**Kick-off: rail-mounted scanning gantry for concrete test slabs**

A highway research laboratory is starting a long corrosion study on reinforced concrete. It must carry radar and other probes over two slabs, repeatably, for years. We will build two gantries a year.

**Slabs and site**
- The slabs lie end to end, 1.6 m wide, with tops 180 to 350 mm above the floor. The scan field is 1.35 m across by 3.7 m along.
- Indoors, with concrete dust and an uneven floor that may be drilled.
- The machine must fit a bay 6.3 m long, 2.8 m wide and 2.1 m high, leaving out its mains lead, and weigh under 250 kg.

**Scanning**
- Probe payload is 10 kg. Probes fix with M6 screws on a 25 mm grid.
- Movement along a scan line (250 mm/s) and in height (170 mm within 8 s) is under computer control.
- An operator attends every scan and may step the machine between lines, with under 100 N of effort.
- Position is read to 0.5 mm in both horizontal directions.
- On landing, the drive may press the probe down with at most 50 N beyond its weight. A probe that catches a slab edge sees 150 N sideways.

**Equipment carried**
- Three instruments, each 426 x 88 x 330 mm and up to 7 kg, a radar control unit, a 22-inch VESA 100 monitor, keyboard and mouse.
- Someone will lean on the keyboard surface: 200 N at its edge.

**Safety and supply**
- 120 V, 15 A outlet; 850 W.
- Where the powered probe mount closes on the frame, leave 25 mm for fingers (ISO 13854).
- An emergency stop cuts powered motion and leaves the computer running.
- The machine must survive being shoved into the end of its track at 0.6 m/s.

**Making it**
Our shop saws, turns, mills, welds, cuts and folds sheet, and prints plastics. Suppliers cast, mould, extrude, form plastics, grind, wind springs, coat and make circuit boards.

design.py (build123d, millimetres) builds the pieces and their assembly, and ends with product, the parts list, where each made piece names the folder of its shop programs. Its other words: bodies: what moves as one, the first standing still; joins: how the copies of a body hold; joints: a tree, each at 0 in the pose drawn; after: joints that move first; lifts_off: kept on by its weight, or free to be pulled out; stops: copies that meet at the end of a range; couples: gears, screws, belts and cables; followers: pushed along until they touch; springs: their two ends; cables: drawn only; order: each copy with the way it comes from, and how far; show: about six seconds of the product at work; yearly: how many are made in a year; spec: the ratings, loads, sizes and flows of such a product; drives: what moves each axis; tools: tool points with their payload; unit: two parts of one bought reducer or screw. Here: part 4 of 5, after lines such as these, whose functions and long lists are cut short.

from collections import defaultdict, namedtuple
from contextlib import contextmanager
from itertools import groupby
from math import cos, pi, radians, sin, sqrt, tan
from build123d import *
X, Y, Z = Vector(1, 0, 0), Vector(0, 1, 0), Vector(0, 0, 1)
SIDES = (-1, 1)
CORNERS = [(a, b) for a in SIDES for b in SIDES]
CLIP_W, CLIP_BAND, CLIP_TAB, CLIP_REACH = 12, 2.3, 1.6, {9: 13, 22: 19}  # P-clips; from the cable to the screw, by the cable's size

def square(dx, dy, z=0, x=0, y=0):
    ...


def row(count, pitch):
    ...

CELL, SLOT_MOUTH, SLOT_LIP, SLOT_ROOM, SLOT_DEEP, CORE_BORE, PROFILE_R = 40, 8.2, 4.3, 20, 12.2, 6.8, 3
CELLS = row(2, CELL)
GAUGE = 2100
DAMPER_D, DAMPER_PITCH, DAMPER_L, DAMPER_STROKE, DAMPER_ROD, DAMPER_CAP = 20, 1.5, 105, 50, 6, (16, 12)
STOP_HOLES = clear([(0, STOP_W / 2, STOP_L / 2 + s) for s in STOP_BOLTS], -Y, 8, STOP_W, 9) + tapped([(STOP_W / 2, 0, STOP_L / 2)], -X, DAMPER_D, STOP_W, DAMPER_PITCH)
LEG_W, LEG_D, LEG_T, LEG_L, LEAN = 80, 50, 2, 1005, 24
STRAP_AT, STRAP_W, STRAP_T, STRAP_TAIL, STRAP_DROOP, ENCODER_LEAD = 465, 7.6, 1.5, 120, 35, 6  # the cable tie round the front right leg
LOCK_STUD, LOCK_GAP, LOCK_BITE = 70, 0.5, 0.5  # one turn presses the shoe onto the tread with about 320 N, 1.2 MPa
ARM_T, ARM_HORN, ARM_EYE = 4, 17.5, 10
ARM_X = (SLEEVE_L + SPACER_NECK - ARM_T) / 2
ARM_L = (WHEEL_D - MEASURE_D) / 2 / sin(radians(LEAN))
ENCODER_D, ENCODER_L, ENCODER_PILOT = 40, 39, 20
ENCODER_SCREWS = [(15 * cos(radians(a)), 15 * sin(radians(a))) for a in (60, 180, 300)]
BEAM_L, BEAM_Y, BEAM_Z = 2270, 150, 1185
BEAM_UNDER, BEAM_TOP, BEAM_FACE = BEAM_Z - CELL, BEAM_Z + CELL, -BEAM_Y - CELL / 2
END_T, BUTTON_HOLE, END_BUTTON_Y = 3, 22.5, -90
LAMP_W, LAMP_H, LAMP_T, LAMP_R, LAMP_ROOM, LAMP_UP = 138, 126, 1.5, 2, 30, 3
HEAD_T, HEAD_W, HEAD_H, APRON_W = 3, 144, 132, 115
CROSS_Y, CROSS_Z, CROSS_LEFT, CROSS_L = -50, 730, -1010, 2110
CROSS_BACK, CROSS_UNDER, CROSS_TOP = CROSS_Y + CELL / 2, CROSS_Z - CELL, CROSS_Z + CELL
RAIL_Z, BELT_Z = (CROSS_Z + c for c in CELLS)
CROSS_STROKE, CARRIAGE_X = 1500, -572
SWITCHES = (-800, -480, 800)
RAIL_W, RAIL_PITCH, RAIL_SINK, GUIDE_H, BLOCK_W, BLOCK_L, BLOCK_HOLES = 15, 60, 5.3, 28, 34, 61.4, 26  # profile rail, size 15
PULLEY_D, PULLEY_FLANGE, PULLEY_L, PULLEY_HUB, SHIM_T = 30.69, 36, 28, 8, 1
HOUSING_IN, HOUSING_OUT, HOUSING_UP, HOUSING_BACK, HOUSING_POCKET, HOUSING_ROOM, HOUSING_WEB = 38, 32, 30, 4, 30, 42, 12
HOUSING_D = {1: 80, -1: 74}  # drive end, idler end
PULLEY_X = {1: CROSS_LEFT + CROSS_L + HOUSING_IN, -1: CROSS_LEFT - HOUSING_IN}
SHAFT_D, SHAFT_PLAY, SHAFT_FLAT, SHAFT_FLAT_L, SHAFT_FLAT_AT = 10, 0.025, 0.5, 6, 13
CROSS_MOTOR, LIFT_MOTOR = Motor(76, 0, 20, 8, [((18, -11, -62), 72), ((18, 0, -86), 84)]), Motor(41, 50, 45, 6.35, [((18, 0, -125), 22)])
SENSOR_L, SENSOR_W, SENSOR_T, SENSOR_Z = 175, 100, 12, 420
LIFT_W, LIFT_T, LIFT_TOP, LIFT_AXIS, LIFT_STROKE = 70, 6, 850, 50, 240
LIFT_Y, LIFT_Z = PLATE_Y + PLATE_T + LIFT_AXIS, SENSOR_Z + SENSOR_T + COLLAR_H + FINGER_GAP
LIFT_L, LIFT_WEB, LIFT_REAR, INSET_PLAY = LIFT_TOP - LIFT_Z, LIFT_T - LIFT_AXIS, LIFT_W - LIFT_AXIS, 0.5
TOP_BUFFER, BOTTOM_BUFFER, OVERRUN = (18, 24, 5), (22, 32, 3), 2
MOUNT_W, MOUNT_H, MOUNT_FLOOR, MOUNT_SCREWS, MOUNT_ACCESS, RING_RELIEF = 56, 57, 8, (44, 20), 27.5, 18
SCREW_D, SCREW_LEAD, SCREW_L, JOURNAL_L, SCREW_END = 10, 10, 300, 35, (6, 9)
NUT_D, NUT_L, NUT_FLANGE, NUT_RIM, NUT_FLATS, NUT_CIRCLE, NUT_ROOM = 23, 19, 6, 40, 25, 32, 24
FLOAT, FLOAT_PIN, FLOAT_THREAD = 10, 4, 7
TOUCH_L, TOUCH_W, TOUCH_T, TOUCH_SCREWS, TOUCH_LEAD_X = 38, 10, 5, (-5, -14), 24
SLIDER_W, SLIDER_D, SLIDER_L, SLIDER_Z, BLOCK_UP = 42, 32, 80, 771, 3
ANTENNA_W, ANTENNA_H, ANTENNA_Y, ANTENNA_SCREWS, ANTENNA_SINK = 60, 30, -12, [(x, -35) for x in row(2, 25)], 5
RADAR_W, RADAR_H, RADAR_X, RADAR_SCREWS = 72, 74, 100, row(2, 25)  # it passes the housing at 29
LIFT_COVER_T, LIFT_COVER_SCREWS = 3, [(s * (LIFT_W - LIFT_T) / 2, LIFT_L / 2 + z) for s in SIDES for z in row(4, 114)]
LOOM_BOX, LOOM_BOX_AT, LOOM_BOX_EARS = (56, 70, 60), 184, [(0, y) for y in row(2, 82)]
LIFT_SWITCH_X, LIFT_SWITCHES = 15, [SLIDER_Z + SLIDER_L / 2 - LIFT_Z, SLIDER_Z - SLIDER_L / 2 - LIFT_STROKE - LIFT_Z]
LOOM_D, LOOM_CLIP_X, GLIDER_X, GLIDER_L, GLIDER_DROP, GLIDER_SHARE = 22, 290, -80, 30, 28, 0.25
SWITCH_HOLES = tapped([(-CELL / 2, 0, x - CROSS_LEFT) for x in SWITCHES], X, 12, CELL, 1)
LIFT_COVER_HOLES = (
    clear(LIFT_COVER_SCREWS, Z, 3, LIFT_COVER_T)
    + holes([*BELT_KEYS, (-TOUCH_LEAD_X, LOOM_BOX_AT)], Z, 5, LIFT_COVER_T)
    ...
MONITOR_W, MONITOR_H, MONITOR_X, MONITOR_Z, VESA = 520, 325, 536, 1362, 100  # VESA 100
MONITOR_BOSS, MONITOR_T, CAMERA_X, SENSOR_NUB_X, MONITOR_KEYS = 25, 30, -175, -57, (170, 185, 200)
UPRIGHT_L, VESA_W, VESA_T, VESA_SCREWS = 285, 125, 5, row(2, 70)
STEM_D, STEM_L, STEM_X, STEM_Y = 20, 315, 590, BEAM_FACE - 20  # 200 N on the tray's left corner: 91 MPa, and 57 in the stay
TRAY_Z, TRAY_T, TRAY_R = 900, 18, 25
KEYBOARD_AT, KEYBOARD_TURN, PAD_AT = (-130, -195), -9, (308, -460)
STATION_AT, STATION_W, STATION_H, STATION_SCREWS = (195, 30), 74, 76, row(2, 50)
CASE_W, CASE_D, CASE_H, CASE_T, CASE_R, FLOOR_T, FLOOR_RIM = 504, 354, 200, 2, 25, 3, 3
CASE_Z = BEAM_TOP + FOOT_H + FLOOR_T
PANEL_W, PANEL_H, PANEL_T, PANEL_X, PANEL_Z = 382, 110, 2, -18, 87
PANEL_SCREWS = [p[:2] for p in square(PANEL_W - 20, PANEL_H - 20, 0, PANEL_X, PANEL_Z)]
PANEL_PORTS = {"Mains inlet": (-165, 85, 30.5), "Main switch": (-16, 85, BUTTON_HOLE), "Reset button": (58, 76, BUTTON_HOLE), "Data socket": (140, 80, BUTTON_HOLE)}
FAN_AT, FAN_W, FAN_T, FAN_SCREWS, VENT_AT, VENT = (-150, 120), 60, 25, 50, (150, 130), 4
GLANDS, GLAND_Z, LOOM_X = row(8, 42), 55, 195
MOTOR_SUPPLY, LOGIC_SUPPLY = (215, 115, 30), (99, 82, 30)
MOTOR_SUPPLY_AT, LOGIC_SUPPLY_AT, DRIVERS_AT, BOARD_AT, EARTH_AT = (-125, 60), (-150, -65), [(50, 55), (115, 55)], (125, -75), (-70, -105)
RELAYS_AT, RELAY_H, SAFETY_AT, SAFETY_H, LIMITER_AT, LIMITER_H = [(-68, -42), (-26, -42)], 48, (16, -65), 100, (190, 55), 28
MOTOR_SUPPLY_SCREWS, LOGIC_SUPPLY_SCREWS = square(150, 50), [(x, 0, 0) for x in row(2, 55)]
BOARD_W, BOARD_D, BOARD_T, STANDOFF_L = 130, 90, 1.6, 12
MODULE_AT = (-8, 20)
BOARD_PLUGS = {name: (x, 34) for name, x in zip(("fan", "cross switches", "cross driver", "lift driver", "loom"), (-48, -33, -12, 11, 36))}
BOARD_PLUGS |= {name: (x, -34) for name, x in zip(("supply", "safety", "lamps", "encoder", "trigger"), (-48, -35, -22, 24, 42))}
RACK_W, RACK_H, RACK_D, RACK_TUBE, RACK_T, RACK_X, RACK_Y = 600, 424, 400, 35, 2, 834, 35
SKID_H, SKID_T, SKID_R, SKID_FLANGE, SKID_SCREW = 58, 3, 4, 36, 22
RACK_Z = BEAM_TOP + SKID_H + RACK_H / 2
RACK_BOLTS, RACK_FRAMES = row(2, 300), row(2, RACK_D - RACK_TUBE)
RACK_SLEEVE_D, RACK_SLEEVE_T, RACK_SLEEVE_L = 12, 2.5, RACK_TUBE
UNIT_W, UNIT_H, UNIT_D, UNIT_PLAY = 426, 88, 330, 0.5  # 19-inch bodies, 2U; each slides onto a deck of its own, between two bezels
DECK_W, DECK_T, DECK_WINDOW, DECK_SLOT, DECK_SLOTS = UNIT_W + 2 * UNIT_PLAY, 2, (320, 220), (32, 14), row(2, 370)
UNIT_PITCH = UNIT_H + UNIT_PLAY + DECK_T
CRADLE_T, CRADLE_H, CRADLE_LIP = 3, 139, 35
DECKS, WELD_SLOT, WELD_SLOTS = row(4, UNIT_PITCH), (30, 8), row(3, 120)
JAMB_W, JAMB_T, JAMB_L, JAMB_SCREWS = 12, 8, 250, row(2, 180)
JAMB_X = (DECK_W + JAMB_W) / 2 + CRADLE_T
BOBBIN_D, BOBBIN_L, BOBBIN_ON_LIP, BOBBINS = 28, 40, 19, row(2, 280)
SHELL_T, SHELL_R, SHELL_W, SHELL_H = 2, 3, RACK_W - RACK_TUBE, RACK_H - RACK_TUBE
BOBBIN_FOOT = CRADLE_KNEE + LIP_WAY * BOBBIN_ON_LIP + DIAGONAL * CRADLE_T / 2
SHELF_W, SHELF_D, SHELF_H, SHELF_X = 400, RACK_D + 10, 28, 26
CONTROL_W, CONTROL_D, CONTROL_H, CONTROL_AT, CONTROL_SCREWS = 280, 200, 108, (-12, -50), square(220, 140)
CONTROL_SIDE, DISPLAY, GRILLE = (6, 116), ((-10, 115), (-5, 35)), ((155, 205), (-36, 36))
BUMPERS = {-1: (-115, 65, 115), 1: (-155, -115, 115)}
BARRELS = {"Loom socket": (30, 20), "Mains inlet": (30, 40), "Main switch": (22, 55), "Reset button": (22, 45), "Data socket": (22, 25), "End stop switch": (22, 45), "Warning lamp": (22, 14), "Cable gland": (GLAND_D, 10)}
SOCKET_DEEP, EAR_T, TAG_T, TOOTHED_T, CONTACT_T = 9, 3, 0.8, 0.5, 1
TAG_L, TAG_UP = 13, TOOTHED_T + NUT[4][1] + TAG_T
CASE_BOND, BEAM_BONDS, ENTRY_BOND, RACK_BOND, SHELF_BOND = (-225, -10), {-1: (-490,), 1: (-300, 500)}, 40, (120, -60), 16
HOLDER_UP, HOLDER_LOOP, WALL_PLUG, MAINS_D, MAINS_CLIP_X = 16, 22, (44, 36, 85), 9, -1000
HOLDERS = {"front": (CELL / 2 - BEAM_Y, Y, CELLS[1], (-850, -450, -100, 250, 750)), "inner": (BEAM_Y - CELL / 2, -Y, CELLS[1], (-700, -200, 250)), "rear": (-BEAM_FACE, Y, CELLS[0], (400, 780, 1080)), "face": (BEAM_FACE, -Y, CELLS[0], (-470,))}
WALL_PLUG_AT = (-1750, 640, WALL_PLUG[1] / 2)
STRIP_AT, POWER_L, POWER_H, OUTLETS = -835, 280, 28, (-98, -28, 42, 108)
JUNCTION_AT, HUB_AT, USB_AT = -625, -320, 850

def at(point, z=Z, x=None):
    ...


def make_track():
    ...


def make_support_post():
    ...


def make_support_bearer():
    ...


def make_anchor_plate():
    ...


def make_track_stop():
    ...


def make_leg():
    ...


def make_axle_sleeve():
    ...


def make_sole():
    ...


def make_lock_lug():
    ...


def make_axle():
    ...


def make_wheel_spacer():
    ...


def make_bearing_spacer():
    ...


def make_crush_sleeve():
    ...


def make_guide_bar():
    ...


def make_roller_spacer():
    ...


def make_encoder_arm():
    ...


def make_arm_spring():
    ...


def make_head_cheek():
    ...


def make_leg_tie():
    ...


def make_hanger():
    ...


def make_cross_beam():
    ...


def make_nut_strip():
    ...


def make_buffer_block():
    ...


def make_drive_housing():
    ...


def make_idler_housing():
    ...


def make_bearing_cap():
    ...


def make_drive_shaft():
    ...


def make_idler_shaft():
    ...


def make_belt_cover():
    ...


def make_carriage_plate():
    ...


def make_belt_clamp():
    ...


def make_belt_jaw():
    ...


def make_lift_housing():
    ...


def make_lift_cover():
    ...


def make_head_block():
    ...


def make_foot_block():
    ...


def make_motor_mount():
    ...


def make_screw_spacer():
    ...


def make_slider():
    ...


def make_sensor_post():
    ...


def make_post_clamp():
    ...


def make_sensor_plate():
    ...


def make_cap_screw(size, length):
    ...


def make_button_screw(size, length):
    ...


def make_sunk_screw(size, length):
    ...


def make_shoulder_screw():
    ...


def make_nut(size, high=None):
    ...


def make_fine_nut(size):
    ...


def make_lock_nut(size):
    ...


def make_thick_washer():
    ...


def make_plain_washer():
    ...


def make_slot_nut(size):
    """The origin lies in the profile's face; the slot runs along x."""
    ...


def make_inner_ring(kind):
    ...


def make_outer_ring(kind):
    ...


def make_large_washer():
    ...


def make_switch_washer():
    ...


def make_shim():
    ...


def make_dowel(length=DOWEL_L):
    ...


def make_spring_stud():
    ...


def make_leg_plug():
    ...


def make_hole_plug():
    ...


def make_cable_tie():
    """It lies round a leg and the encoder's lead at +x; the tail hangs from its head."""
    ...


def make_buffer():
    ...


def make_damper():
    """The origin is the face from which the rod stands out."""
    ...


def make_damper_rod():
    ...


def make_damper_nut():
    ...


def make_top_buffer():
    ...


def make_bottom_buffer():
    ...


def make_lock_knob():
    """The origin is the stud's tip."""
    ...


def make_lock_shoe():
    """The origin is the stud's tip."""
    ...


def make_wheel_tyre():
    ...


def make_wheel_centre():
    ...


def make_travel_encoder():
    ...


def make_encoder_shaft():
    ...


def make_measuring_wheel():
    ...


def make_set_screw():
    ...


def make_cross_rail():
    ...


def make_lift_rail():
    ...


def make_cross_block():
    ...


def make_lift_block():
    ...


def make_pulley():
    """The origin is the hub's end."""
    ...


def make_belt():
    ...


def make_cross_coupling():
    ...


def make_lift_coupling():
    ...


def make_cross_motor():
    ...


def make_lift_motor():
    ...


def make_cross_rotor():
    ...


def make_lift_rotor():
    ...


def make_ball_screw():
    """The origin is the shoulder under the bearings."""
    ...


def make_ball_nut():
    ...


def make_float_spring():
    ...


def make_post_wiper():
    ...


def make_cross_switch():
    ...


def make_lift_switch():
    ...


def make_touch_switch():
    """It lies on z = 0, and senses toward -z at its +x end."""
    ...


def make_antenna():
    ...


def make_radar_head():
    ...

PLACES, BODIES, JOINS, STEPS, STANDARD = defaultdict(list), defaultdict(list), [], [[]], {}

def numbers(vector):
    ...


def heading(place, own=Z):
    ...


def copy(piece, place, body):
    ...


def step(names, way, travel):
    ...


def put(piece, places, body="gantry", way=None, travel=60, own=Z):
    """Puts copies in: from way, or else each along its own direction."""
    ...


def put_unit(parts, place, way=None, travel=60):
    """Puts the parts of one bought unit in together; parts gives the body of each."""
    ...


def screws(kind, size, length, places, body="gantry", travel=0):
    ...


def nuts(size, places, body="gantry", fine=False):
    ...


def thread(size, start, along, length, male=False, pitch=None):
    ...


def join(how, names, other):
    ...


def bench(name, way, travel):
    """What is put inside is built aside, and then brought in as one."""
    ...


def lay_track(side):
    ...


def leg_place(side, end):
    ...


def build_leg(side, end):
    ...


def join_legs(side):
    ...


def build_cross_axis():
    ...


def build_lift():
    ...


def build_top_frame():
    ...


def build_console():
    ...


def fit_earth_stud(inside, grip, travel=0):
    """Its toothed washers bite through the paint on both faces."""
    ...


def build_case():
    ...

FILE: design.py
def hang_instruments(rack):
    mounts = [rack * at((s * BOBBIN_FOOT.X, y, e * BOBBIN_FOOT.Y), (s, 0, e)) for s, e in CORNERS for y in BOBBINS]
    put("Shock mount", mounts, own=-Z)
    screws("Button", 6, 10, [p * Pos(Z * (BOBBIN_L + SHELL_T)) for p in mounts])
    with bench("cradle", Y, RACK_D):
        plates = put("Cradle plate", rack * at((0, 0, 0), Y, -X))
        decks = put("Cradle deck", [rack * Pos(Z * (z - DECK_T / 2)) for z in DECKS], way=X)
        plates += put("Cradle plate", rack * at((0, 0, 0), -Y, X), way=X)
        for s, plate in zip(SIDES, plates):  # TIG, with no bead in a bay: the middle decks through the slots, the outer ones along their outer faces
            join("weld", decks + put("Cradle jamb", [rack * Pos(s * JAMB_X, y, -JAMB_L / 2) for y in row(2, UNIT_D - JAMB_T)], way=s * X), plate)
    screws("Button", 6, 10, [p * at((0, 0, -CRADLE_T), -Z) for p in mounts])
    for parts, z in zip((["Computer"], ["Analyser", "Analyser display"], ["Acquisition unit", "Fan grille"]), row(3, UNIT_PITCH)):
        put_unit(dict.fromkeys(parts, "gantry"), rack * Pos(Z * (z - UNIT_PLAY / 2)), -Y, RACK_D)
    bezels = [rack * at((0, s * UNIT_D / 2, 0), s * Y, X) for s in SIDES]
    put("Cradle bezel", bezels)
    screws("Button", 5, 10, [bezel * Pos(s * JAMB_X, y, DECK_T) for bezel in bezels for s in SIDES for y in JAMB_SCREWS])


def build_rack():
    rack = Pos(RACK_X, RACK_Y, RACK_Z)
    put("Rack skid", [at((RACK_X + x - SKID_SCREW, RACK_Y, BEAM_TOP), -Y, X) for x in RACK_BOLTS], way=Z)
    screws("Button", 6, 12, [Pos(RACK_X + x - 2 * SKID_SCREW, s * BEAM_Y, BEAM_TOP + SKID_T) for x in RACK_BOLTS for s in SIDES])
    bolts = [(x, y) for x in RACK_BOLTS for y in RACK_FRAMES]
    with bench("rack", Y, 450):
        shells = [put("Rack shell", rack * at((0, 0, 0), -s * Y, X), way=s * Z)[0] for s in SIDES]
        join("weld", shells[:1], shells[1])  # TIG, stitched
        for end, y in zip(SIDES, RACK_FRAMES):
            with bench(f"{END[end]} rack hoop", end * Y, 60):
                rails = put("Rack rail", [rack * at((0, y, s * SHELL_H / 2), X, s * Z) for s in SIDES], own=X)
                for s, rail in zip(SIDES, rails):
                    join("weld", put("Rack sleeve", [rack * at((x, y, s * (SHELL_H - RACK_SLEEVE_L) / 2), s * Z) for x in RACK_BOLTS]), rail)  # dressed flush
                for stile in put("Rack stile", [rack * at((s * SHELL_W / 2, y, 0), Z, s * X) for s in SIDES], own=X):
                    join("weld", rails, stile)
            JOINS.extend([rail, shell, "weld"] for rail, shell in zip(rails, shells))
        for k, s in enumerate(SIDES, 1):
            join("glue", put("Rack bumper", [rack * at((s * RACK_W / 2, RACK_FRAMES[0], z), s * X) for z in BUMPERS[s]]), f"Rack stile-{k}")
        with bench("shelf", Z, 60):
            put("Rack shelf", rack * at((SHELF_X, 0, RACK_H / 2), X, Y))
            control = rack * Pos(*CONTROL_AT, RACK_H / 2 + SHELL_T)
            fit_earth_stud(rack * at((0, -SHELF_D / 2, RACK_H / 2 + SHELF_BOND), -Y, -X), SHELL_T)
            step([copy("Radar control", control, "gantry"), *[copy("Control side", control * Pos(X * x), "gantry") for x in row(2, CONTROL_W + CONTROL_SIDE[0])]], Z, 60)
            screws("Button", 4, 8, [control * at((x, y, -SHELL_T), -Z) for x, y, _ in CONTROL_SCREWS])
        screws("Button", 6, 45, [rack * Pos(x, y, RACK_H / 2 + SHELL_T) for x, y in bolts])
        nuts(6, [rack * at((x, y, RACK_H / 2 - RACK_TUBE), -Z) for x, y in bolts])
        fit_earth_stud(rack * at((-(SHELL_W + SHELL_T) / 2, *RACK_BOND), -X, -Z), SHELL_T, RACK_W / 2)
        hang_instruments(rack)
    for end, y in zip(SIDES, RACK_FRAMES):
        names = [copy("Button screw M6x45", rack * Pos(x, y, RACK_TUBE - RACK_H / 2), "gantry") for x in RACK_BOLTS]
        STEPS[-1].append({"put": names, "path": [[0, 0, 48], [0, end * 55, 0], [0, 0, 550]]})
    nuts(6, [rack * at((x, y, -RACK_H / 2 - SKID_T), -Z) for x, y in bolts])


def copies(piece, shape):
    return [place * shape for place in PLACES[piece]]


HAND, END = {-1: "left", 1: "right"}, {-1: "front", 1: "rear"}
BEAM_CLIPS = {LOOM_D: at((LOOM_CLIP_X, -BEAM_FACE, BEAM_Z + CELLS[1]), Y, X), MAINS_D: at((MAINS_CLIP_X, BEAM_Y - CELL / 2, BEAM_Z + CELLS[0]), -Y, Z)}
for side in SIDES:
    lay_track(side)
for side in SIDES:
    for end in SIDES:
        build_leg(side, end)
    join_legs(side)
build_cross_axis()
build_lift()
build_top_frame()
build_console()
build_case()
build_rack()
put("Wall plug", at(WALL_PLUG_AT, -Y, X), "tracks", Z)

# Materials and finishes

STEEL, TURNING_STEEL, PLATE_ALLOY, SHEET_ALLOY, PROFILE_ALLOY = "mild steel S235", "free-cutting steel 11SMnPb30", "aluminium 6061-T6", "aluminium 5052-H32", "aluminium 6063-T6"
OLIVE, GREEN, YELLOW, BLACK, SILVER, ZINC = "#7d7238 paint", "#17503a paint", "#d9b216 paint", "#202024 paint", "aluminium", "zinc steel"

MADE = [
    (STEEL, "#564a44 paint", ["Track"]),
    (STEEL, GREEN, ["Support post", "Support bearer", "Anchor plate"]),
    (STEEL, OLIVE, ["Leg", "Axle sleeve", "Crush sleeve", "Sole", "Lock lug", "Tray stay"]),
    (STEEL, ZINC, ["Nut strip", "Belt clamp", "Loom mast"]),
    (STEEL, "blackened steel", ["Guide bar"]),
    (STEEL, "#e4e2da paint", ["Tray stem", "Stem flange"]),
    (TURNING_STEEL, ZINC, ["Wheel spacer", "Bearing spacer", "Roller spacer", "Screw spacer"]),
    ("steel C45", "blackened steel", ["Axle", "Drive shaft", "Idler shaft"]),
    ("stainless steel 304", "stainless steel", ["Sensor post"]),
    ("spring steel", "steel", ["Arm spring", "Float spring"]),
    (PROFILE_ALLOY, SILVER, ["Top beam", "Cross beam", "Hanger", "Monitor upright", "Leg tie", "Hanger bracket", "Lift housing", "Cradle jamb"]),
    (PROFILE_ALLOY, YELLOW, ["Rack rail", "Rack stile", "Rack sleeve"]),
    (PROFILE_ALLOY, OLIVE, ["Tray outrigger"]),
    (PLATE_ALLOY, SILVER, ["Track stop", "Buffer block", "Idler housing", "Bearing cap", "Carriage plate", "Belt jaw", "Head block", "Foot block", "Slider", "Post clamp", "Stem clamp"]),
    (PLATE_ALLOY, BLACK, ["Drive housing", "Motor mount", "Case foot"]),
    (SHEET_ALLOY, SILVER, ["Encoder arm", "Head cheek", "End plate", "Entry plate", "Head plate", "Lamp box", "Belt cover", "Lift cover", "Monitor plate", "Cradle plate", "Cradle deck", "Cradle bezel", "Rack skid"]),
    (SHEET_ALLOY, BLACK, ["Case floor", "Case front", "Case rear", "Rack shelf"]),
    (SHEET_ALLOY, "#77777f paint", ["Case panel"]),
    (SHEET_ALLOY, YELLOW, ["Rack shell"]),
    ("ABS", "#26262a plastic", ["Case lid"]),
    ("acetal (POM)", "#d8dce0 plastic", ["Sensor plate"]),
    ("plywood", "#e4e2da paint", ["Keyboard tray"]),
    ("FR4", "green", ["Interface board"]),
]
PIECES = {name: {"folder": name.lower().replace(" ", "_"), "material": material, "finish": finish} for material, finish, names in MADE for name in names}
for name, bores in (("Cross beam", [h._replace(depth=3) for h in SWITCH_HOLES]), ("Lift cover", LIFT_COVER_HOLES), ("Track stop", STOP_HOLES)):
    PIECES[name]["threads"] = [thread(h.d, h.at, h.along, h.depth, pitch=h.pitch) for h in bores if h.pitch]
PIECES["Leg"]["inside"] = "blackened steel"
PIECES["Support post"]["inside"] = "#7a5238 paint"


def bought(name, *parts):
    """Each part of the unit: piece, material, finish, grams, and its threads."""
    for piece, material, finish, grams, *threads in parts:
        if piece in BARRELS:
            threads.append(thread(BARRELS[piece][0], (0, 0, 0), -Z, 10, True, 1.5))
        PIECES[piece] = {"bought": name, "material": material, "finish": finish, "grams": grams, **({"threads": threads} if threads else {})}


def sockets(points, size=4, along=Z, deep=SOCKET_DEEP):
    return [thread(size, p, along, deep) for p in points]


BLOCK_SOCKETS = sockets(square(BLOCK_HOLES, BLOCK_HOLES, GUIDE_H), along=-Z, deep=5)
PIECES |= STANDARD | {"Set screw": {"bought": "ISO4026 M4x6"}, "Plain washer": {"bought": "ISO7089 M5"}, "Clinch nut": {"bought": "CLINCH M4"}, "Standoff": {"bought": f"STANDOFF M3x{STANDOFF_L}"}}
for size in sorted({size for size, _ in BARRELS.values()}):
    bought(f"panel nut M{size}x1.5", (f"Ring nut M{size}", "PA6", "black plastic", 3, thread(size, (0, 0, 0), Z, 5, pitch=1.5)))
bought("large washer ISO 7093 M6", ("Large washer", "steel", ZINC, 3))
bought("thick washer DIN 6340 M8", ("Thick washer", "steel", ZINC, 11))
bought("large washer ISO 7093 M12", ("Switch washer", "steel", ZINC, 22))
bought("shim ring 10 x 14 x 1", ("Shim", "steel", "steel", 0.6))
bought("aluminium spacer 10 x 5.3 x 30", ("Lamp spacer", "aluminium", SILVER, 5))
bought("headed weld stud 5 x 10", ("Spring stud", "mild steel", OLIVE, 2))
bought("toothed lock washer DIN 6798 M4", ("Toothed washer", "spring steel", ZINC, 0.2))
bought("toothed contact washer M4, wide, 14 x 1", ("Contact washer", "spring steel", ZINC, 1))
bought("rubber grommet for a 12 mm hole, 12 x 8, 3 mm panel", ("Grommet", "rubber", "black rubber", 1.03))
PIECES["Grommet"]["flexible"] = True
bought("ribbed tube end plug 80 x 50", ("Leg plug", "LDPE", "black plastic", 18))
bought("ribbed blanking plug for a 14 mm hole", ("Hole plug", "LDPE", "black plastic", 0.6))
bought("quarter-turn cable clip for slot 8, with its tie", ("Cable holder", "PA6", "black plastic", 4))
bought("ground-fault interrupter plug with earth pin, 120 V 15 A, trips at 5 mA, on a 14/3 SJOOW cord", ("Wall plug", "PVC", "#d8bc3a plastic", 130))
for d in BEAM_CLIPS:
    bought(f"rubber-lined P-clip DIN 3016, {d} x {CLIP_W}, M5", (f"P-clip {d}", "steel", "blackened steel", d / 2))
bought("cable slider for slot 8, with eye", ("Loom glider", "acetal", "black plastic", 15))
bought("cable tie 7.6 x 400", ("Cable tie", "PA66", "#e6e4dc plastic", 5))
bought("ring terminal M4, bare", ("Earth tag", "copper", "tin", 0.5))
bought("rubber buffer 20 x 15, stud M6x10", ("Buffer", "rubber NR", "black rubber", 12, thread(6, (0, 0, 0), -Z, 10, True)))
bought(
    "hydraulic shock absorber M20x1.5, stroke 50, 30 J",
    ("Damper", "steel", "blackened steel", 190, thread(DAMPER_D, (0, 0, 0), -Z, DAMPER_L, True, DAMPER_PITCH)),
    ("Damper rod", "steel", "grey steel", 25),
)
bought("thin lock nut M20x1.5, 24 across flats", ("Damper nut", "steel", ZINC, 9, thread(DAMPER_D, (0, 0, 0), Z, 6, pitch=DAMPER_PITCH)))
for name, size in (("Top buffer", TOP_BUFFER), ("Bottom buffer", BOTTOM_BUFFER)):
    bought("polyurethane buffer ring {} x {} x {}".format(*size), (name, "polyurethane rubber 90 Shore A", "black rubber", 1.3))
bought("rubber shock mount 28 x 40, tapped M6 at both ends", ("Shock mount", "rubber NR", "black rubber", 45, thread(6, (0, 0, 0), Z, 9), thread(6, (0, 0, BOBBIN_L), -Z, 9)))
bought("self-adhesive rubber bumper 22 x 10", ("Rack bumper", "rubber", "black rubber", 4))
bought("bond-on finger grip 80 x 16", ("Lid grip", "ABS", "#26262a plastic", 12))
bought("star knob 25, stud M6x70", ("Lock knob", "steel", "blackened steel", 22, thread(6, (0, 0, 0), Z, LOCK_STUD, True)))
bought("swivel thrust pad 20, for an M6 stud", ("Lock shoe", "PA6", "black plastic", 2))
bought("clamping lever 63, stud M8x16", ("Clamping lever", "zinc", "#a5281c paint", 70, thread(8, (0, 0, 0), -Z, 16, True)))
bought("polyurethane wheel 150 x 40, nylon centre with seats for two 6201, 200 kg", ("Wheel centre", "PA6", "#26262c plastic", 260), ("Wheel tyre", "polyurethane rubber 92 Shore A", "#6c6c70 plastic", 270))
bought("incremental encoder 40 mm, 1000 lines, 5 V 60 mA, shaft 6", ("Travel encoder", "aluminium", BLACK, 95, *sockets(ENCODER_SCREWS, 3, deep=7)), ("Encoder shaft", "stainless steel", "steel", 9))
bought("measuring wheel, 200 round, bore 6", ("Measuring wheel", "aluminium", "#3a3a3e paint", 50, thread(4, (3, 0, -13), X, 5)))
bought("profile rail and two carriages 15, standard, 1760 long, 11.4 kN", ("Cross rail", "bearing steel", "ground steel", 2550), ("Cross block", "bearing steel", "ground steel", 180, *BLOCK_SOCKETS))
bought("profile rail and carriage 15, standard, 330 long, 11.4 kN", ("Lift rail", "bearing steel", "ground steel", 475), ("Lift block", "bearing steel", "ground steel", 180, *BLOCK_SOCKETS))
bought("timing pulley HTD 5M, 20 teeth, 15 mm belt, bore 10", ("Pulley", "aluminium 6061", SILVER, 41, thread(4, (SHAFT_D / 2, 0, PULLEY_HUB / 2), X, 6.5)))
bought("timing belt HTD 5M, 15 wide, steel cord, open, 4470 long", ("Belt", "polyurethane", "black rubber", 270))
bought("beam coupling 25 x 30, clamp hubs 8 and 10, 4 N m", ("Cross coupling", "aluminium", SILVER, 32))
bought("beam coupling 20 x 25, clamp hubs 6 and 6.35, 2 N m", ("Lift coupling", "aluminium", SILVER, 17))
bought("NEMA stepper motor 23, 56 x 76, 1.9 N m, 2.8 A, with 1000-line encoder", ("Cross motor", "laminated steel", "#2c2a34 paint", 950), ("Cross rotor", "steel", "ground steel", 290))
bought("NEMA stepper motor 23, 56 x 41, 0.55 N m, 2 A, with 24 V 4 W spring brake 1 N m and 1000-line encoder", ("Lift motor", "laminated steel", BLACK, 900), ("Lift rotor", "steel", "ground steel", 105))
bought(
    "ball screw and nut 10 x 10, thread 300 long, 3.3 kN",
    ("Ball screw", "bearing steel", "bright steel", 185, thread(SCREW_D, (0, 0, 0), -Z, SCREW_L, True, SCREW_LEAD), thread(8, (0, 0, JOURNAL_L), -Z, 10, True, 1)),
    ("Ball nut", "bearing steel", "grey steel", 49, thread(SCREW_D, (0, 0, NUT_FLANGE), -Z, NUT_L + NUT_FLANGE, pitch=SCREW_LEAD)),
)
bought("shoulder screw 4 x 16, M3", ("Shoulder screw", "steel", "blackened steel", 2.8, thread(3, (0, 0, -NUT_FLANGE - FLOAT), -Z, FLOAT_THREAD, True)))
bought("rod wiper 20 x 28 x 5", ("Post wiper", "rubber NBR", "black rubber", 2))
bought("flat inductive proximity switch 38 x 10 x 5, 2 mm, PNP, 24 V 10 mA", ("Touch switch", "PBT", "#c8a020 plastic", 4))
bought("inductive proximity switch M12x1, 4 mm, PNP, 24 V 10 mA", ("Cross switch", "brass", "nickel", 30, thread(12, (0, 0, 0), Z, 55, True, 1)))
bought("inductive proximity switch M8x1, 3 mm on all metals, PNP, 24 V 10 mA", ("Lift switch", "stainless steel", "steel", 12, thread(8, (0, 0, 0), Z, 25, True, 1)))
bought("shielded radar antenna 2.3 GHz", ("Antenna", "ABS", "black plastic", 180, *sockets(ANTENNA_SCREWS, along=-Z)))
bought("radar transceiver head, 12 V 5 W", ("Radar head", "aluminium", "#a3b4c6 paint", 400, *sockets([(0, y) for y in RADAR_SCREWS])))
bought("emergency stop station, 2 NC, latching, 24 V 3 A", ("Stop station", "PC", "#e8a80c plastic", 160, *sockets([(x, 0) for x in STATION_SCREWS])), ("Station button", "PA6", "#a01c1c plastic", 20))
bought("emergency stop button 22 mm, 2 NC, latching, 24 V 3 A", ("End stop switch", "PA6", "black plastic", 50), ("End button", "PA6", "#a01c1c plastic", 20))
bought("LED signal lamp 22 mm, dome 44, 24 V 0.5 W", ("Warning lamp", "PC", "#ffe9e4 plastic", 25))
bought("rotary main switch, two poles, 250 V 16 A, centre fixing 22 mm", ("Main switch", "PA6", "#c4ccd8 plastic", 130), ("Switch handle", "PA6", "#c02434 plastic", 25))
bought("push button 22 mm, 1 NO, 24 V 3 A", ("Reset button", "PA6", "#14606a plastic", 40))
bought("locking mains inlet, three poles, 250 V, with 6.3 A fuse", ("Mains inlet", "PA6", "black plastic", 60))
bought("locking mains connector, three poles, 250 V 16 A", ("Mains plug", "PA6", "#e6d890 plastic", 60))
bought("USB panel coupler 22 mm", ("Data socket", "zinc", "nickel", 35))
bought("circular connector, 24 poles, 10 A, socket with its plug", ("Loom socket", "PA6", "black plastic", 60))
bought("terminal box, 24 poles, with plug-in ports", ("Loom box", "PBT", "#9a9ca2 plastic", 150))
bought("cable gland M20x1.5", ("Cable gland", "PA6", "black plastic", 12))
bought("enclosed power supply 120 V to 36 V 350 W", ("Motor supply", "aluminium", SILVER, 760, *sockets(MOTOR_SUPPLY_SCREWS)))
bought("enclosed power supply 120 V to 24 V 50 W", ("Logic supply", "aluminium", SILVER, 230, *sockets(LOGIC_SUPPLY_SCREWS)))
bought("closed-loop stepper driver with alarm output, 20 to 50 V, 5 A peak", ("Stepper driver", "aluminium", BLACK, 280))
bought("contactor relay with force-guided contacts, 25 A at 48 V DC, coil 24 V 2 W", ("Motor relay", "PBT", "black plastic", 90))
bought("safety relay, two channels with cross-fault detection, monitored reset and feedback loop, 3 NO, 24 V 2 W", ("Safety relay", "PC", "#e0c020 plastic", 190))
bought("DC inrush current limiter, 20 to 50 V 16 A", ("Inrush limiter", "PBT", "#9a9ca2 plastic", 60))
bought("fan 60 x 25, 24 V 2 W", ("Fan", "PBT", "black plastic", 55))
bought("power strip, four outlets, 120 V 15 A, with fuse", ("Power strip", "aluminium", "#b8b8bc paint", 380))
bought("angled mains plug 120 V 15 A", ("Strip plug", "PVC", "black plastic", 45))
bought("plug-in power supply 120 V to 12 V 36 W", ("Adapter", "PC", "#d0ccd8 plastic", 130))
bought("junction box with terminals and cord grips, 250 V 16 A", ("Junction box", "PC", "#c8bcc4 plastic", 130))
bought("USB hub, four ports, 5 V", ("USB hub", "ABS", "#6a6680 plastic", 90))
bought("sensor distribution box, seven ports, 24 V", ("Sensor hub", "PBT", "#b83a58 plastic", 110))
bought("22-inch LCD monitor, VESA 100, 12 V 30 W", ("Monitor", "ABS", "#101014 plastic", 3000, *sockets(square(VESA, VESA))), ("Screen", "glass", "#bfdcf2 plastic", 650))
bought("USB camera, 5 V 1 W", ("Camera", "ABS", "black plastic", 60))
bought("USB keyboard", ("Keyboard", "ABS", "#222226 plastic", 650))
bought("USB mouse", ("Mouse", "ABS", "black plastic", 90))
bought("mouse pad 160 x 230", ("Mouse pad", "PVC", "#33609f plastic", 70))
bought("data acquisition unit 2U, 120 V 60 W", ("Acquisition unit", "aluminium", "#c6c8d0 paint", 3985), ("Fan grille", "ABS", "#55566a plastic", 15))
bought("network analyser 2U, 120 V 90 W", ("Analyser", "aluminium", "#9ea6b6 paint", 5960), ("Analyser display", "glass", "#5c6884 plastic", 40))
bought("industrial computer 2U, 120 V 200 W", ("Computer", "steel", "#82889c paint", 7000))
bought("radar control unit, 12 V 30 W", ("Radar control", "aluminium", "#f2f2f4 paint", 1920, *sockets(CONTROL_SCREWS)), ("Control side", "ABS", "#8a8a92 plastic", 140))


CABLES, SHEATH = [], {"yellow": "#d8bc3a plastic", "black": "black rubber", "grey": "#77706c plastic", "red": "#a8503a plastic", "white": "white plastic", "green": "#3c7a3c plastic", "blue": "#3050a0 plastic"}


def lead(d, colour, *way):
    """Each stop on the way is a point on the gantry, or a list made by port."""
    through = [stop for item in way for stop in (item if isinstance(item, list) else [["gantry", numbers(Vector(item))]])]
    CABLES.append({"d": d, "finish": SHEATH[colour], "through": through})


def port(point, direction, body="gantry"):
    return [[body, numbers(Vector(point)), numbers(direction)]]


def coil(x, z, wide, high):
    """Two turns of spare cable that hang before the front beam."""
    return [["gantry", numbers(Vector(x + wide / 2 * sin(radians(a)), BEAM_FACE - 6 - a / 72, z + high / 2 * cos(radians(a))))] for a in range(-60, 780, 60)]


def helix(top, d, long, turns, body):
    """The coiled length of a spring lead that hangs from top."""
    return [[body, numbers(top + (X * d / 2).rotate(Axis.Z, a) - Z * long * a / (360 * turns))] for a in range(0, 360 * turns + 1, 60)]


def clipped(clip, d, way, body="gantry"):
    return port((clip * Pos(CLIP_REACH[d], 0, d / 2 + CLIP_BAND)).position, way, body)


def held(face, xs, k, way=X):
    """Through the holders at xs, as the kth of four cables."""
    y, out, z, _ = HOLDERS[face]
    return [stop for x in xs for stop in port(Vector(x, y, BEAM_Z + z) + out * HOLDER_UP + (Z * 5).rotate(Axis.X, 90 * k), way)]


def in_case(x, y, z):
    return Vector(x, y, CASE_Z + z)


def out_of_case(gland):
    return port(in_case(GLANDS[gland], CASE_D / 2 - 14, GLAND_Z), Y) + port(in_case(GLANDS[gland], CASE_D / 2 + 28, GLAND_Z), Y)


def board_plug(name):
    return in_case(*BOARD_AT, STANDOFF_L - FLOOR_T + BOARD_T + 7) + BOARD_PLUGS[name]


def driver_plug(k, end, shift=0):
    return in_case(*DRIVERS_AT[k], 78) + Y * (24 * end + shift)


def supply_terminal(size, place, k):
    return in_case(*place, 14) + (size[0] / 2 - 7, row(int(size[1] // 12) - 1, 9.5)[k])


def safety_terminal(k):
    return in_case(*SAFETY_AT, SAFETY_H) + Y * (-44, -38, -32, 34, 42)[k]


def behind_panel(name, dx=0, dz=0):
    x, z, _ = PANEL_PORTS[name]
    return in_case(x + dx, BARRELS[name][1] - CASE_D / 2 - PANEL_T, z + dz)


def wire(colour, start, end, leave=Z, arrive=-Z, d=2.5):
    top = (start + leave * 50 + end - arrive * 50) / 2
    lead(d, colour, port(start, leave), (top.X, top.Y, max(start.Z, end.Z, CASE_Z + 60) + 35 * (arrive.Z < 0)), port(end, arrive))


def wire_case():
    motor, logic = ([supply_terminal(*unit, k) for k in range(count)] for *unit, count in ((MOTOR_SUPPLY, MOTOR_SUPPLY_AT, 8), (LOGIC_SUPPLY, LOGIC_SUPPLY_AT, 5)))
    relays, limiter, earth = [in_case(*p, RELAY_H) for p in RELAYS_AT], in_case(*LIMITER_AT, LIMITER_H), in_case(*EARTH_AT, TAG_UP) + X * TAG_L
    for k, (colour, s) in enumerate((("black", -1), ("white", 1))):  # live and neutral
        wire(colour, behind_panel("Mains inlet", 6, 5 * s), behind_panel("Main switch", -5, 5 * s), Y, -Y)
        wire(colour, behind_panel("Main switch", 5, 5 * s), motor[k], Y)
        wire(colour, motor[k], logic[k])
    wire("green", behind_panel("Mains inlet", -6), earth, Y)
    wire("green", in_case(PANEL_SCREWS[0][0] + TAG_L, CASE_T + TAG_UP - CASE_D / 2, PANEL_SCREWS[0][1]), earth, Y)
    for supply_earth in (motor[2], logic[2]):
        wire("green", earth, supply_earth)
    wire("red", motor[7], relays[0] + (-10, 18))
    wire("red", relays[0] + (10, 18), relays[1] + (-10, 18))
    lead(2.5, "red", port(relays[1] + (10, 18), Z), in_case(20, 0, 112), in_case(160, 10, 105), port(limiter - Y * 18, -Z))
    for k, name in enumerate(("cross driver", "lift driver")):
        lead(2.5, "red", port(limiter + (8 - 16 * k, 18), Z), in_case(165 - 10 * k, 70, 135 - 20 * k), port(driver_plug(k, 1, -16), -Z))
        wire("blue", motor[3 + k], driver_plug(k, 1, -9))
        wire("grey", board_plug(name), driver_plug(k, -1, -12), d=4)
    for colour, terminal, dx in (("red", logic[4], -1.25), ("blue", logic[3], 1.25)):
        wire(colour, terminal, board_plug("supply") + X * dx, d=2)
    wire("grey", board_plug("safety"), safety_terminal(1), d=4)
    wire("grey", behind_panel("Reset button"), safety_terminal(0), Y, d=3)
    for k, relay in enumerate(relays):  # coil, and the contact that reports back
        lead(4, "grey", port(relay - Y * 16, Z), in_case(-20, -55, 160 - 22 * k), port(safety_terminal(2 + k), -Z))
    lead(3, "grey", port(board_plug("fan"), Z), in_case(20, -20, 120), in_case(-70, 140, 130), port(in_case(FAN_AT[0] + FAN_W / 2, CASE_D / 2 - 15, FAN_AT[1]), -X))
    for k, start in enumerate((driver_plug(1, 1, 12), driver_plug(1, -1, 10), board_plug("loom"))):
        lead(5, "black", port(start, Z), in_case(170, 70, 115 + 8 * k), port(in_case(LOOM_X - 8 + 8 * k, CASE_D / 2 - BARRELS["Loom socket"][1], GLAND_Z), Y))


def from_case(start, gland):
    return port(start, Z), (start.X - 25, start.Y + 25, max(CASE_Z + 125, start.Z + 50)), in_case(GLANDS[gland], 95, 135), out_of_case(gland)


def wire_gantry():
    behind, rack_rear = CELL / 2 - BEAM_Y, RACK_Y + UNIT_D / 2
    hub = [Vector(HUB_AT + x, behind, BEAM_TOP + 20) for x in row(7, 8)]
    outlets = [Vector(STRIP_AT + x, -BEAM_Y + deep, BEAM_TOP + POWER_H + 14) for x, deep in zip(OUTLETS, (16, 19, 19, 16))]
    computer, analyser, acquisition = (Vector(RACK_X, rack_rear, RACK_Z + z) for z in row(3, UNIT_PITCH))
    control = Vector(RACK_X, RACK_Y + CONTROL_D / 2, RACK_Z + RACK_H / 2 + 70) + CONTROL_AT
    monitor = Vector(MONITOR_X, BEAM_FACE - CELL - VESA_T - MONITOR_BOSS - MONITOR_T / 2, MONITOR_Z - MONITOR_H / 2)
    station = Vector(STEM_X, STEM_Y + STATION_W / 2 + 18, TRAY_Z + 30) + STATION_AT
    face = -CASE_D / 2 - PANEL_T
    front, inner, rear, _ = (xs for *_, xs in HOLDERS.values())
    # mains; the lead is 3 m long and drags over the floor, and either end of the travel needs 2.5 m
    entry = Vector(-BEAM_L / 2, -END_BUTTON_Y, BEAM_Z)
    lead(MAINS_D, "yellow", port(WALL_PLUG_AT, Y, "tracks"), port((-1800, 1100, 4.5), Y, "tracks"), port((-1570, 1400, 4.5), X, "tracks"), port((-1350, 700, 4.5), -Y, "tracks"), (-1290, 330, 300), (-1215, 150, 1000), port(entry - X * 32, X), port(entry + X * 15, X), clipped(BEAM_CLIPS[MAINS_D], MAINS_D, X), (-780, 30, 1200), port((JUNCTION_AT - 15, behind, BEAM_TOP + 20), -Y))
    lead(8, "yellow", port((JUNCTION_AT, behind, BEAM_TOP + 50), Y), (JUNCTION_AT - 50, behind + 55, BEAM_TOP + 40), port((JUNCTION_AT - 100, behind, BEAM_TOP + 14), -Y))
    lead(MAINS_D, "yellow", port(outlets[3], Y), (-640, -50, 1300), (-540, -120, 1255), (-526, -195, 1190), (-518, -190, 980), (-394, -190, 850), (-293, -190, 935), (-258, -200, 1100), (-245, -270, 1290), port(in_case(PANEL_PORTS["Mains inlet"][0], face - 66, PANEL_PORTS["Mains inlet"][1]), Y))
    lead(8, "black", port(outlets[0], Y), (-880, 30, 1215), held("inner", inner, 0), (400, 105, 1245), (460, 215, 1280), (600, 290, 1370), port(computer - X * 170, -Y))
    for k, (lower, upper) in enumerate(((computer, analyser), (analyser, acquisition))):
        for x, colour in ((-140 + 25 * k, "black"), (150 - 25 * k, "grey")):  # mains and data, looped on
            lead(6, colour, port(lower + X * x, Y), (lower + upper) / 2 + (x, 45), port(upper + X * x, -Y))
    lead(4, "black", port(outlets[1], Y), (-780, -70, 1215), held("front", front[1:4], 2), (420, -105, 1175), (440, -110, 1100), (435, -200, 1000), (400, -250, 1100), port(monitor - X * 150, Z))
    lead(4, "black", port(outlets[2], Y), (-700, -70, 1220), held("front", front[1:2], 3), (-230, -80, 1215), port((-160, -BEAM_Y, BEAM_TOP + 9), -Y), (-130, -190, 1210), coil(-15, 1186, 70, 56), (70, -190, 1185), coil(212, 1143, 90, 135), (280, -195, 1225), port((300, -BEAM_Y, BEAM_TOP + 9), Y), (450, 170, 1290), (560, 290, 1500), (700, 260, 1770), port(control - X * 80, -Y))
    # data
    lead(6, "grey", port(control + X * 60, Y), (900, 270, 1740), (920, 290, 1640), port(acquisition + X * 90, -Y))
    lead(7, "black", port(monitor + X * 185, -Z), (726, -235, 1065), (650, -150, 985), (650, 0, 1110), (690, 165, 1122), held("rear", rear[1:2], 0), (830, 250, 1220), (790, 300, 1330), port(computer - X * 70, -Y))
    lead(4, "black", port((STEM_X + 45, STEM_Y - 144, TRAY_Z + 10), Y), (645, -240, 960), (700, -100, 1100), (715, 165, 1126), held("rear", rear[1:2], 1), (845, 250, 1220), (810, 300, 1330), port(computer - X * 30, -Y))
    lead(3, "grey", port(Vector(STEM_X, STEM_Y + 55, TRAY_Z + 12) + PAD_AT, Y), (850, -350, 925), (830, -150, 1090), (735, 160, 1120), held("rear", rear[1:2], 2), (860, 250, 1220), (840, 300, 1330), port(computer, -Y))
    usb = Vector(USB_AT, behind, BEAM_TOP + 16)
    lead(3, "black", port(monitor + (CAMERA_X, 7, MONITOR_H + 15), Y), (420, -150, 1540), (470, -100, 1330), (560, -70, 1205), (720, -60, 1205), port(usb - X * 20, -Y))
    lead(4, "black", port(usb + X * 20, Y), (880, 100, 1255), (885, 260, 1262), (875, 300, 1340), port(computer + X * 30, -Y))
    lead(6, "black", *from_case(board_plug("trigger"), 7), (260, 260, 1265), (420, 100, 1255), (490, -100, 1262), (600, -150, 1258), (640, -192, 1280), (700, -192, 1370), (712, -190, 1560), (718, -190, 1735), (720, -135, 1810), (720, -40, 1828), (716, 110, 1826), port(control - X * 110, -Y))
    lead(6, "grey", port(in_case(PANEL_PORTS["Data socket"][0], face - 24, PANEL_PORTS["Data socket"][1]), -Y), (200, -235, 1260), (250, -200, 1150), (235, -170, 1025), (143, -120, 916), (45, -110, 1000), (-15, -100, 1115), (60, 20, 1170), held("inner", inner[2:], 2), (380, 95, 1225), (430, 170, 1255), (560, 270, 1265), (850, 310, 1380), port(computer + X * 60, -Y))
    wire("grey", behind_panel("Data socket"), in_case(*BOARD_AT, 26) + MODULE_AT + (7.5, -36), Y, d=4)
    # cross motor, its encoder, and the travel encoder
    for k, ((x, y, z), long) in enumerate(CROSS_MOTOR.plugs):
        plug = Vector(PULLEY_X[1] + x + long, HOUSING_BACK - HOUSING_D[1] + z, BELT_Z - y)
        lead(7 - k, "red", port(driver_plug(0, 1 - 2 * k, 11), Z), in_case(GLANDS[3 + k] + 15, 115, 112), out_of_case(3 + k), (150, 250, 1230 + 15 * k), held("rear", rear[:1], k), (540, 215, 1050 + 25 * k), (700, 215, 1070 + 20 * k), held("rear", rear[2:], k), (1125, 180, 1100), (1105, 130, 930), (1125, 70, 800), (1225, 10, 765 - 10 * k), (1268, -90, 760 - 10 * k), port(plug, -X))
    encoder = (leg_place(1, -1) * Pos(ARM_X + ARM_T + ENCODER_L, ARM_L, 0)).position
    tied = port((leg_place(1, -1) * Pos((LEG_W + ENCODER_LEAD) / 2, 0, STRAP_AT + STRAP_W / 2)).position, heading(leg_place(1, -1), -Z))
    lead(ENCODER_LEAD, "black", *from_case(board_plug("encoder"), 2), (100, 265, 1220), held("rear", rear, 3), (1140, 165, 1100), (1115, 0, 1000), (1115, -200, 780), (1098, -280, 680), tied, (1105, -385, 400), (1160, -400, 215), port(encoder, -X, "measuring arm"))
    # stop buttons: two channels, each through both
    lead(6, "black", *from_case(safety_terminal(4), 5), (200, 250, 1240), held("rear", rear[:1], 2), (500, 170, 1122), (620, 30, 1110), (740, -45, 1000), port(station - X * 12, -Y))
    lead(5, "grey", port(station + X * 12, Y), (860, -70, 1030), (920, -85, 1160), port((BEAM_L / 2 + END_T - BARRELS["End stop switch"][1], END_BUTTON_Y, BEAM_Z), X))
    # switches and lamps, through the hub
    for k, (name, colour) in enumerate((("cross switches", "yellow"), ("lamps", "green"))):
        lead(6, colour, *from_case(board_plug(name), k), (-230, 250 + 15 * k, 1380), (-290, 100, 1430 - 25 * k), (-300 - 10 * k, -40, 1320), port(hub[6 - k], -Y))
    left, home, right = (port((x, CROSS_BACK - 61, CROSS_Z), -Y) for x in SWITCHES)
    lead(4, "grey", left, (-840, -110, 730), (-960, -90, 738), (-827, -100, 863), (-584, -100, 1092), (-420, -95, 1200), port(hub[1], -Y))
    lead(4, "grey", home, (-440, -110, 730), (-390, -95, 790), (-295, -100, 975), (-190, -100, 1077), (-200, -95, 1180), (-290, -85, 1235), port(hub[3], -Y))
    lead(4, "grey", right, (760, -110, 730), (660, -80, 745), (300, -76, 752), (-300, -78, 756), (-385, -85, 900), (-385, -88, 1180), port(hub[2], -Y))
    for s, socket in zip(SIDES, (hub[0], hub[4])):
        lamp = Vector(s * GAUGE / 2, BEAM_FACE - HEAD_T - LAMP_ROOM - LAMP_T + BARRELS["Warning lamp"][1], BEAM_Z + LAMP_UP)
        lead(3, "black", port(lamp + (0, -3, 11), Z), port((lamp.X, BEAM_FACE - HEAD_T, BEAM_TOP + 12), Y), (lamp.X - s * 10, -110, 1232), (lamp.X - s * 50, -100, 1200), held("front", front[:2] if s < 0 else front[:1:-1], 0, -s * X), (socket.X + s * 30, -90, 1225), port(socket, -Y))
    # earth bonds
    tags = [Vector(x, end * (BEAM_Y - TAG_L), BEAM_TOP + CONTACT_T + TAG_T) for end in SIDES for x in BEAM_BONDS[end]]
    shell = Vector(RACK_X, RACK_Y, RACK_Z - TAG_L) + (-(SHELL_W + SHELL_T) / 2 - TAG_UP, *RACK_BOND)
    lead(3, "green", port((JUNCTION_AT + 15, behind, BEAM_TOP + 20), Y), (-550, -95, 1265), port(tags[0], -Z))
    lead(3, "green", port((JUNCTION_AT, behind, BEAM_TOP + 12), Y), (-680, -50, 1195), port((TAG_UP - BEAM_L / 2, -ENTRY_BOND - TAG_L, BEAM_Z), -X))
    lead(3, "green", port(tags[0], Z), (-400, 0, 1260), port(tags[1], -Z))
    lead(3, "green", port(in_case(*CASE_BOND, -FLOOR_T - TAG_UP) + Y * TAG_L, -Z), (-275, 60, 1225), (-300, 105, 1255), port(tags[1], -Z))
    lead(3, "green", port(tags[2], Z), port(shell, X))
    lead(3, "green", port(shell, -X), (540, 130, 1480), (545, 40, 1630), (612, -60, 1697), (632, -120, 1713), (645, -168, 1713), (690, -178, 1716), port((RACK_X - TAG_L, RACK_Y - SHELF_D / 2 - TAG_UP, RACK_Z + RACK_H / 2 + SHELF_BOND), X))
    # the loom to the carriage, whose arch hangs from the glider, and the leads from its box
    arch = Vector(-135, 160, 935)
    lead(3, "white", port((GLIDER_X, BEAM_Y, BEAM_UNDER - GLIDER_DROP), -Y, "glider"), [["glider", numbers(arch + Z * LOOM_D / 2)]])
    box = Vector(CARRIAGE_X, LIFT_Y + LIFT_REAR + LIFT_COVER_T, LIFT_Z + LOOM_BOX_AT)
    top, side = box + Z * LOOM_BOX[1] / 2, box + X * LOOM_BOX[0] / 2
    on_mast, on_beam = PLACES[f"P-clip {LOOM_D}"]
    lead(LOOM_D, "yellow", port(in_case(LOOM_X, CASE_D / 2 + 36, GLAND_Z), Y), (225, 320, 1315), (305, 320, 1335), (320, 220, 1305), clipped(on_beam, LOOM_D, -Z), (235, 185, 980), (80, 175, 800), port(arch, -X, "glider"), (-340, 165, 812), (-430, 150, 900), port(top + (75, 50, 320), -X, "carriage"), clipped(on_mast, LOOM_D, -Z, "carriage"), port(top + Y * LOOM_BOX[2] / 2, -Z, "carriage"))
    lead(6, "black", port(in_case(LOOM_X, CASE_D / 2 - BARRELS["Loom socket"][1], GLAND_Z - 9), -Y), in_case(165, 120, 48), out_of_case(6), (300, 340, 1350), (600, 320, 1600), (780, 270, 1780), port(control, -Y))
    (x, y, z), long = LIFT_MOTOR.plugs[0]
    lead(7, "black", port(side + (0, 15, 20), X, "carriage"), port(top + (75, 0, 230), Z, "carriage"), port((CARRIAGE_X + x + long, LIFT_Y, LIFT_TOP + MOUNT_H - z), -X, "carriage"))
    for s, z in zip((1, -1), LIFT_SWITCHES):
        switch = Vector(CARRIAGE_X + LIFT_SWITCH_X, LIFT_Y + LIFT_REAR + 28.5, LIFT_Z + z)
        lead(3, "grey", port(side + (0, 35, 20 * s), X, "carriage"), port(switch + (25, 22, -40 * s), s * Z, "carriage"), port(switch, -Y, "carriage"))
    lane = Vector(CARRIAGE_X + TOUCH_LEAD_X, LIFT_Y, box.Z)  # beside the slider, where this lead's loop rolls
    lead(3, "grey", port((lane.X, lane.Y, SLIDER_Z + (SLIDER_L - TOUCH_L) / 2), -Z, "sensor"), port(lane + (0, -30, -25), -Z, "carriage"), port(lane + (0, -12, -50), Y, "carriage"), port(lane + (0, 5, -25), Z, "carriage"), port(lane + Y * LIFT_REAR, Y, "carriage"), port(box + X * TOUCH_LEAD_X, Y, "carriage"))
    radar = Vector(CARRIAGE_X + RADAR_X, LIFT_Y + RADAR_W / 2 + 12, SENSOR_Z + SENSOR_T + RADAR_H - 20)
    lead(6, "black", port(box + Y * LOOM_BOX[2], Y, "carriage"), helix(box + (0, 100, -20), 40, 110, 9, "carriage"), port(radar, -Y, "sensor"))  # a spring lead: 1130 in the coil, which the stroke draws out to 350
    antenna = Vector(CARRIAGE_X + 15, LIFT_Y + ANTENNA_Y + ANTENNA_W / 2, SENSOR_Z - ANTENNA_H / 2)
    lead(3, "black", port(radar + (-20, -12, -35), Y, "sensor"), port(antenna + (25, 55, 20), -Z, "sensor"), port(antenna, -Y, "sensor"))


wire_case()
wire_gantry()

if __name__ == "__main__":
    assembly = Compound(
        children=[
            *copies("Support bearer", make_support_bearer()),  # Support bearer
            *copies("Support post", make_support_post()),  # Support post
            *copies("Anchor plate", make_anchor_plate()),  # Anchor plate
            *copies("Track", make_track()),  # Track
            *copies("Button screw M6x10", make_button_screw(6, 10)),  # Button screw M6x10
            *copies("Track stop", make_track_stop()),  # Track stop
            *copies("Cap screw M8x30", make_cap_screw(8, 30)),  # Cap screw M8x30
            *copies("Nut M8", make_nut(8)),  # Nut M8
            *copies("Damper", make_damper()),  # Damper
            *copies("Damper rod", make_damper_rod()),  # Damper rod
            *copies("Damper nut", make_damper_nut()),  # Damper nut
            *copies("Buffer", make_buffer()),  # Buffer
            *copies("Leg", make_leg()),  # Leg
            *copies("Axle sleeve", make_axle_sleeve()),  # Axle sleeve
            *copies("Sole", make_sole()),  # Sole
            *copies("Crush sleeve", make_crush_sleeve()),  # Crush sleeve
            *copies("Leg plug", make_leg_plug()),  # Leg plug
            *copies("Axle", make_axle()),  # Axle
            *copies("Wheel spacer", make_wheel_spacer()),  # Wheel spacer
            *copies("Wheel centre", make_wheel_centre()),  # Wheel centre
            *copies("Wheel tyre", make_wheel_tyre()),  # Wheel tyre
            *copies("Inner ring 6201", make_inner_ring("6201")),  # Inner ring 6201
            *copies("Outer ring 6201", make_outer_ring("6201")),  # Outer ring 6201
            *copies("Bearing spacer", make_bearing_spacer()),  # Bearing spacer
            *copies("Large washer", make_large_washer()),  # Large washer
            *copies("Button screw M6x12", make_button_screw(6, 12)),  # Button screw M6x12
            *copies("Lock lug", make_lock_lug()),  # Lock lug
            *copies("Lock knob", make_lock_knob()),  # Lock knob
            *copies("Lock shoe", make_lock_shoe()),  # Lock shoe
            *copies("Head cheek", make_head_cheek()),  # Head cheek
            *copies("Leg tie", make_leg_tie()),  # Leg tie
            *copies("Cap screw M10x100", make_cap_screw(10, 100)),  # Cap screw M10x100
            *copies("Nut M10", make_nut(10)),  # Nut M10
            *copies("Spring stud", make_spring_stud()),  # Spring stud
            *copies("Encoder arm", make_encoder_arm()),  # Encoder arm
            *copies("Travel encoder", make_travel_encoder()),  # Travel encoder
            *copies("Encoder shaft", make_encoder_shaft()),  # Encoder shaft
            *copies("Button screw M3x10", make_button_screw(3, 10)),  # Button screw M3x10
            *copies("Measuring wheel", make_measuring_wheel()),  # Measuring wheel
            *copies("Set screw", make_set_screw()),  # Set screw
            *copies("Arm spring", make_arm_spring()),  # Arm spring
            *copies("Cable tie", make_cable_tie()),  # Cable tie
            *copies("Guide bar", make_guide_bar()),  # Guide bar
            *copies("Roller spacer", make_roller_spacer()),  # Roller spacer
            *copies("Inner ring 626", make_inner_ring("626")),  # Inner ring 626
            *copies("Outer ring 626", make_outer_ring("626")),  # Outer ring 626
            *copies("Cap screw M6x25", make_cap_screw(6, 25)),  # Cap screw M6x25
            *copies("Lock nut M6", make_lock_nut(6)),  # Lock nut M6
            *copies("Cross beam", make_cross_beam()),  # Cross beam
            *copies("Nut strip", make_nut_strip()),  # Nut strip
            *copies("Slot nut M5", make_slot_nut(5)),  # Slot nut M5
            *copies("Slot nut M4", make_slot_nut(4)),  # Slot nut M4
            *copies("Slot nut M8", make_slot_nut(8)),  # Slot nut M8
            *copies("Cross rail", make_cross_rail()),  # Cross rail

            *copies("Cap screw M4x20", make_cap_screw(4, 20)),  # Cap screw M4x20
            *copies("Cross block", make_cross_block()),  # Cross block
            *copies("Buffer block", make_buffer_block()),  # Buffer block
            *copies("Cap screw M5x35", make_cap_screw(5, 35)),  # Cap screw M5x35
            *copies("Drive housing", make_drive_housing()),  # Drive housing
            *copies("Inner ring 6000", make_inner_ring("6000")),  # Inner ring 6000
            *copies("Outer ring 6000", make_outer_ring("6000")),  # Outer ring 6000
            *copies("Drive shaft", make_drive_shaft()),  # Drive shaft
            *copies("Pulley", make_pulley()),  # Pulley
            *copies("Shim", make_shim()),  # Shim
            *copies("Idler housing", make_idler_housing()),  # Idler housing
            *copies("Idler shaft", make_idler_shaft()),  # Idler shaft
            *copies("Belt", make_belt()),  # Belt
            *copies("Dowel", make_dowel()),  # Dowel
            *copies("Bearing cap", make_bearing_cap()),  # Bearing cap
            *copies("Cross motor", make_cross_motor()),  # Cross motor
            *copies("Cross rotor", make_cross_rotor()),  # Cross rotor
            *copies("Hole plug", make_hole_plug()),  # Hole plug
            *copies("Cross coupling", make_cross_coupling()),  # Cross coupling
            *copies("Cap screw M5x16", make_cap_screw(5, 16)),  # Cap screw M5x16
            *copies("Belt clamp", make_belt_clamp()),  # Belt clamp
            *copies("Belt jaw", make_belt_jaw()),  # Belt jaw
            *copies("Cap screw M4x50", make_cap_screw(4, 50)),  # Cap screw M4x50
            *copies("Button screw M3x16", make_button_screw(3, 16)),  # Button screw M3x16
            *copies("Belt cover", make_belt_cover()),  # Belt cover
            *copies("Button screw M4x10", make_button_screw(4, 10)),  # Button screw M4x10
            *copies("Carriage plate", make_carriage_plate()),  # Carriage plate
            *copies("Cap screw M4x10", make_cap_screw(4, 10)),  # Cap screw M4x10
            *copies("Cap screw M4x12", make_cap_screw(4, 12)),  # Cap screw M4x12
            *copies("Cross switch", make_cross_switch()),  # Cross switch
            *copies("Switch washer", make_switch_washer()),  # Switch washer
            *copies("Fine nut M12", make_fine_nut(12)),  # Fine nut M12
            *copies("Cap screw M8x14", make_cap_screw(8, 14)),  # Cap screw M8x14
            *copies("Hanger", make_hanger()),  # Hanger
            *copies("Thick washer", make_thick_washer()),  # Thick washer
            *copies("Cap screw M8x100", make_cap_screw(8, 100)),  # Cap screw M8x100
            *copies("Lift housing", make_lift_housing()),  # Lift housing
            *copies("Lift rail", make_lift_rail()),  # Lift rail
            *copies("Cap screw M4x16", make_cap_screw(4, 16)),  # Cap screw M4x16
            *copies("Lift block", make_lift_block()),  # Lift block
            *copies("Slider", make_slider()),  # Slider
            *copies("Key pin 4x14", make_dowel(14)),  # Key pin 4x14
            *copies("Touch switch", make_touch_switch()),  # Touch switch
            *copies("Sunk screw M3x10", make_sunk_screw(3, 10)),  # Sunk screw M3x10
            *copies("Float spring", make_float_spring()),  # Float spring
            *copies("Shoulder screw", make_shoulder_screw()),  # Shoulder screw
            *copies("Ball nut", make_ball_nut()),  # Ball nut
            *copies("Ball screw", make_ball_screw()),  # Ball screw
            *copies("Sensor post", make_sensor_post()),  # Sensor post
            *copies("Foot block", make_foot_block()),  # Foot block
            *copies("Post wiper", make_post_wiper()),  # Post wiper
            *copies("Bottom buffer", make_bottom_buffer()),  # Bottom buffer
            *copies("Top buffer", make_top_buffer()),  # Top buffer
            *copies("Head block", make_head_block()),  # Head block
            *copies("Inner ring 608", make_inner_ring("608")),  # Inner ring 608
            *copies("Outer ring 608", make_outer_ring("608")),  # Outer ring 608
            *copies("Screw spacer", make_screw_spacer()),  # Screw spacer
            *copies("Fine nut M8", make_fine_nut(8)),  # Fine nut M8
            *copies("Cap screw M4x30", make_cap_screw(4, 30)),  # Cap screw M4x30
            *copies("Button screw M5x16", make_button_screw(5, 16)),  # Button screw M5x16
            *copies("Motor mount", make_motor_mount()),  # Motor mount
            *copies("Cap screw M4x40", make_cap_screw(4, 40)),  # Cap screw M4x40
            *copies("Lift motor", make_lift_motor()),  # Lift motor
            *copies("Lift rotor", make_lift_rotor()),  # Lift rotor
            *copies("Lift coupling", make_lift_coupling()),  # Lift coupling
            *copies("Sensor plate", make_sensor_plate()),  # Sensor plate
            *copies("Post clamp", make_post_clamp()),  # Post clamp
            *copies("Key pin 4x28", make_dowel(28)),  # Key pin 4x28
            *copies("Plain washer", make_plain_washer()),  # Plain washer
            *copies("Antenna", make_antenna()),  # Antenna
            *copies("Button screw M4x20", make_button_screw(4, 20)),  # Button screw M4x20
            *copies("Radar head", make_radar_head()),  # Radar head
            *copies("Cap screw M5x25", make_cap_screw(5, 25)),  # Cap screw M5x25
            *copies("Lift cover", make_lift_cover()),  # Lift cover
            *copies("Lift switch", make_lift_switch()),  # Lift switch
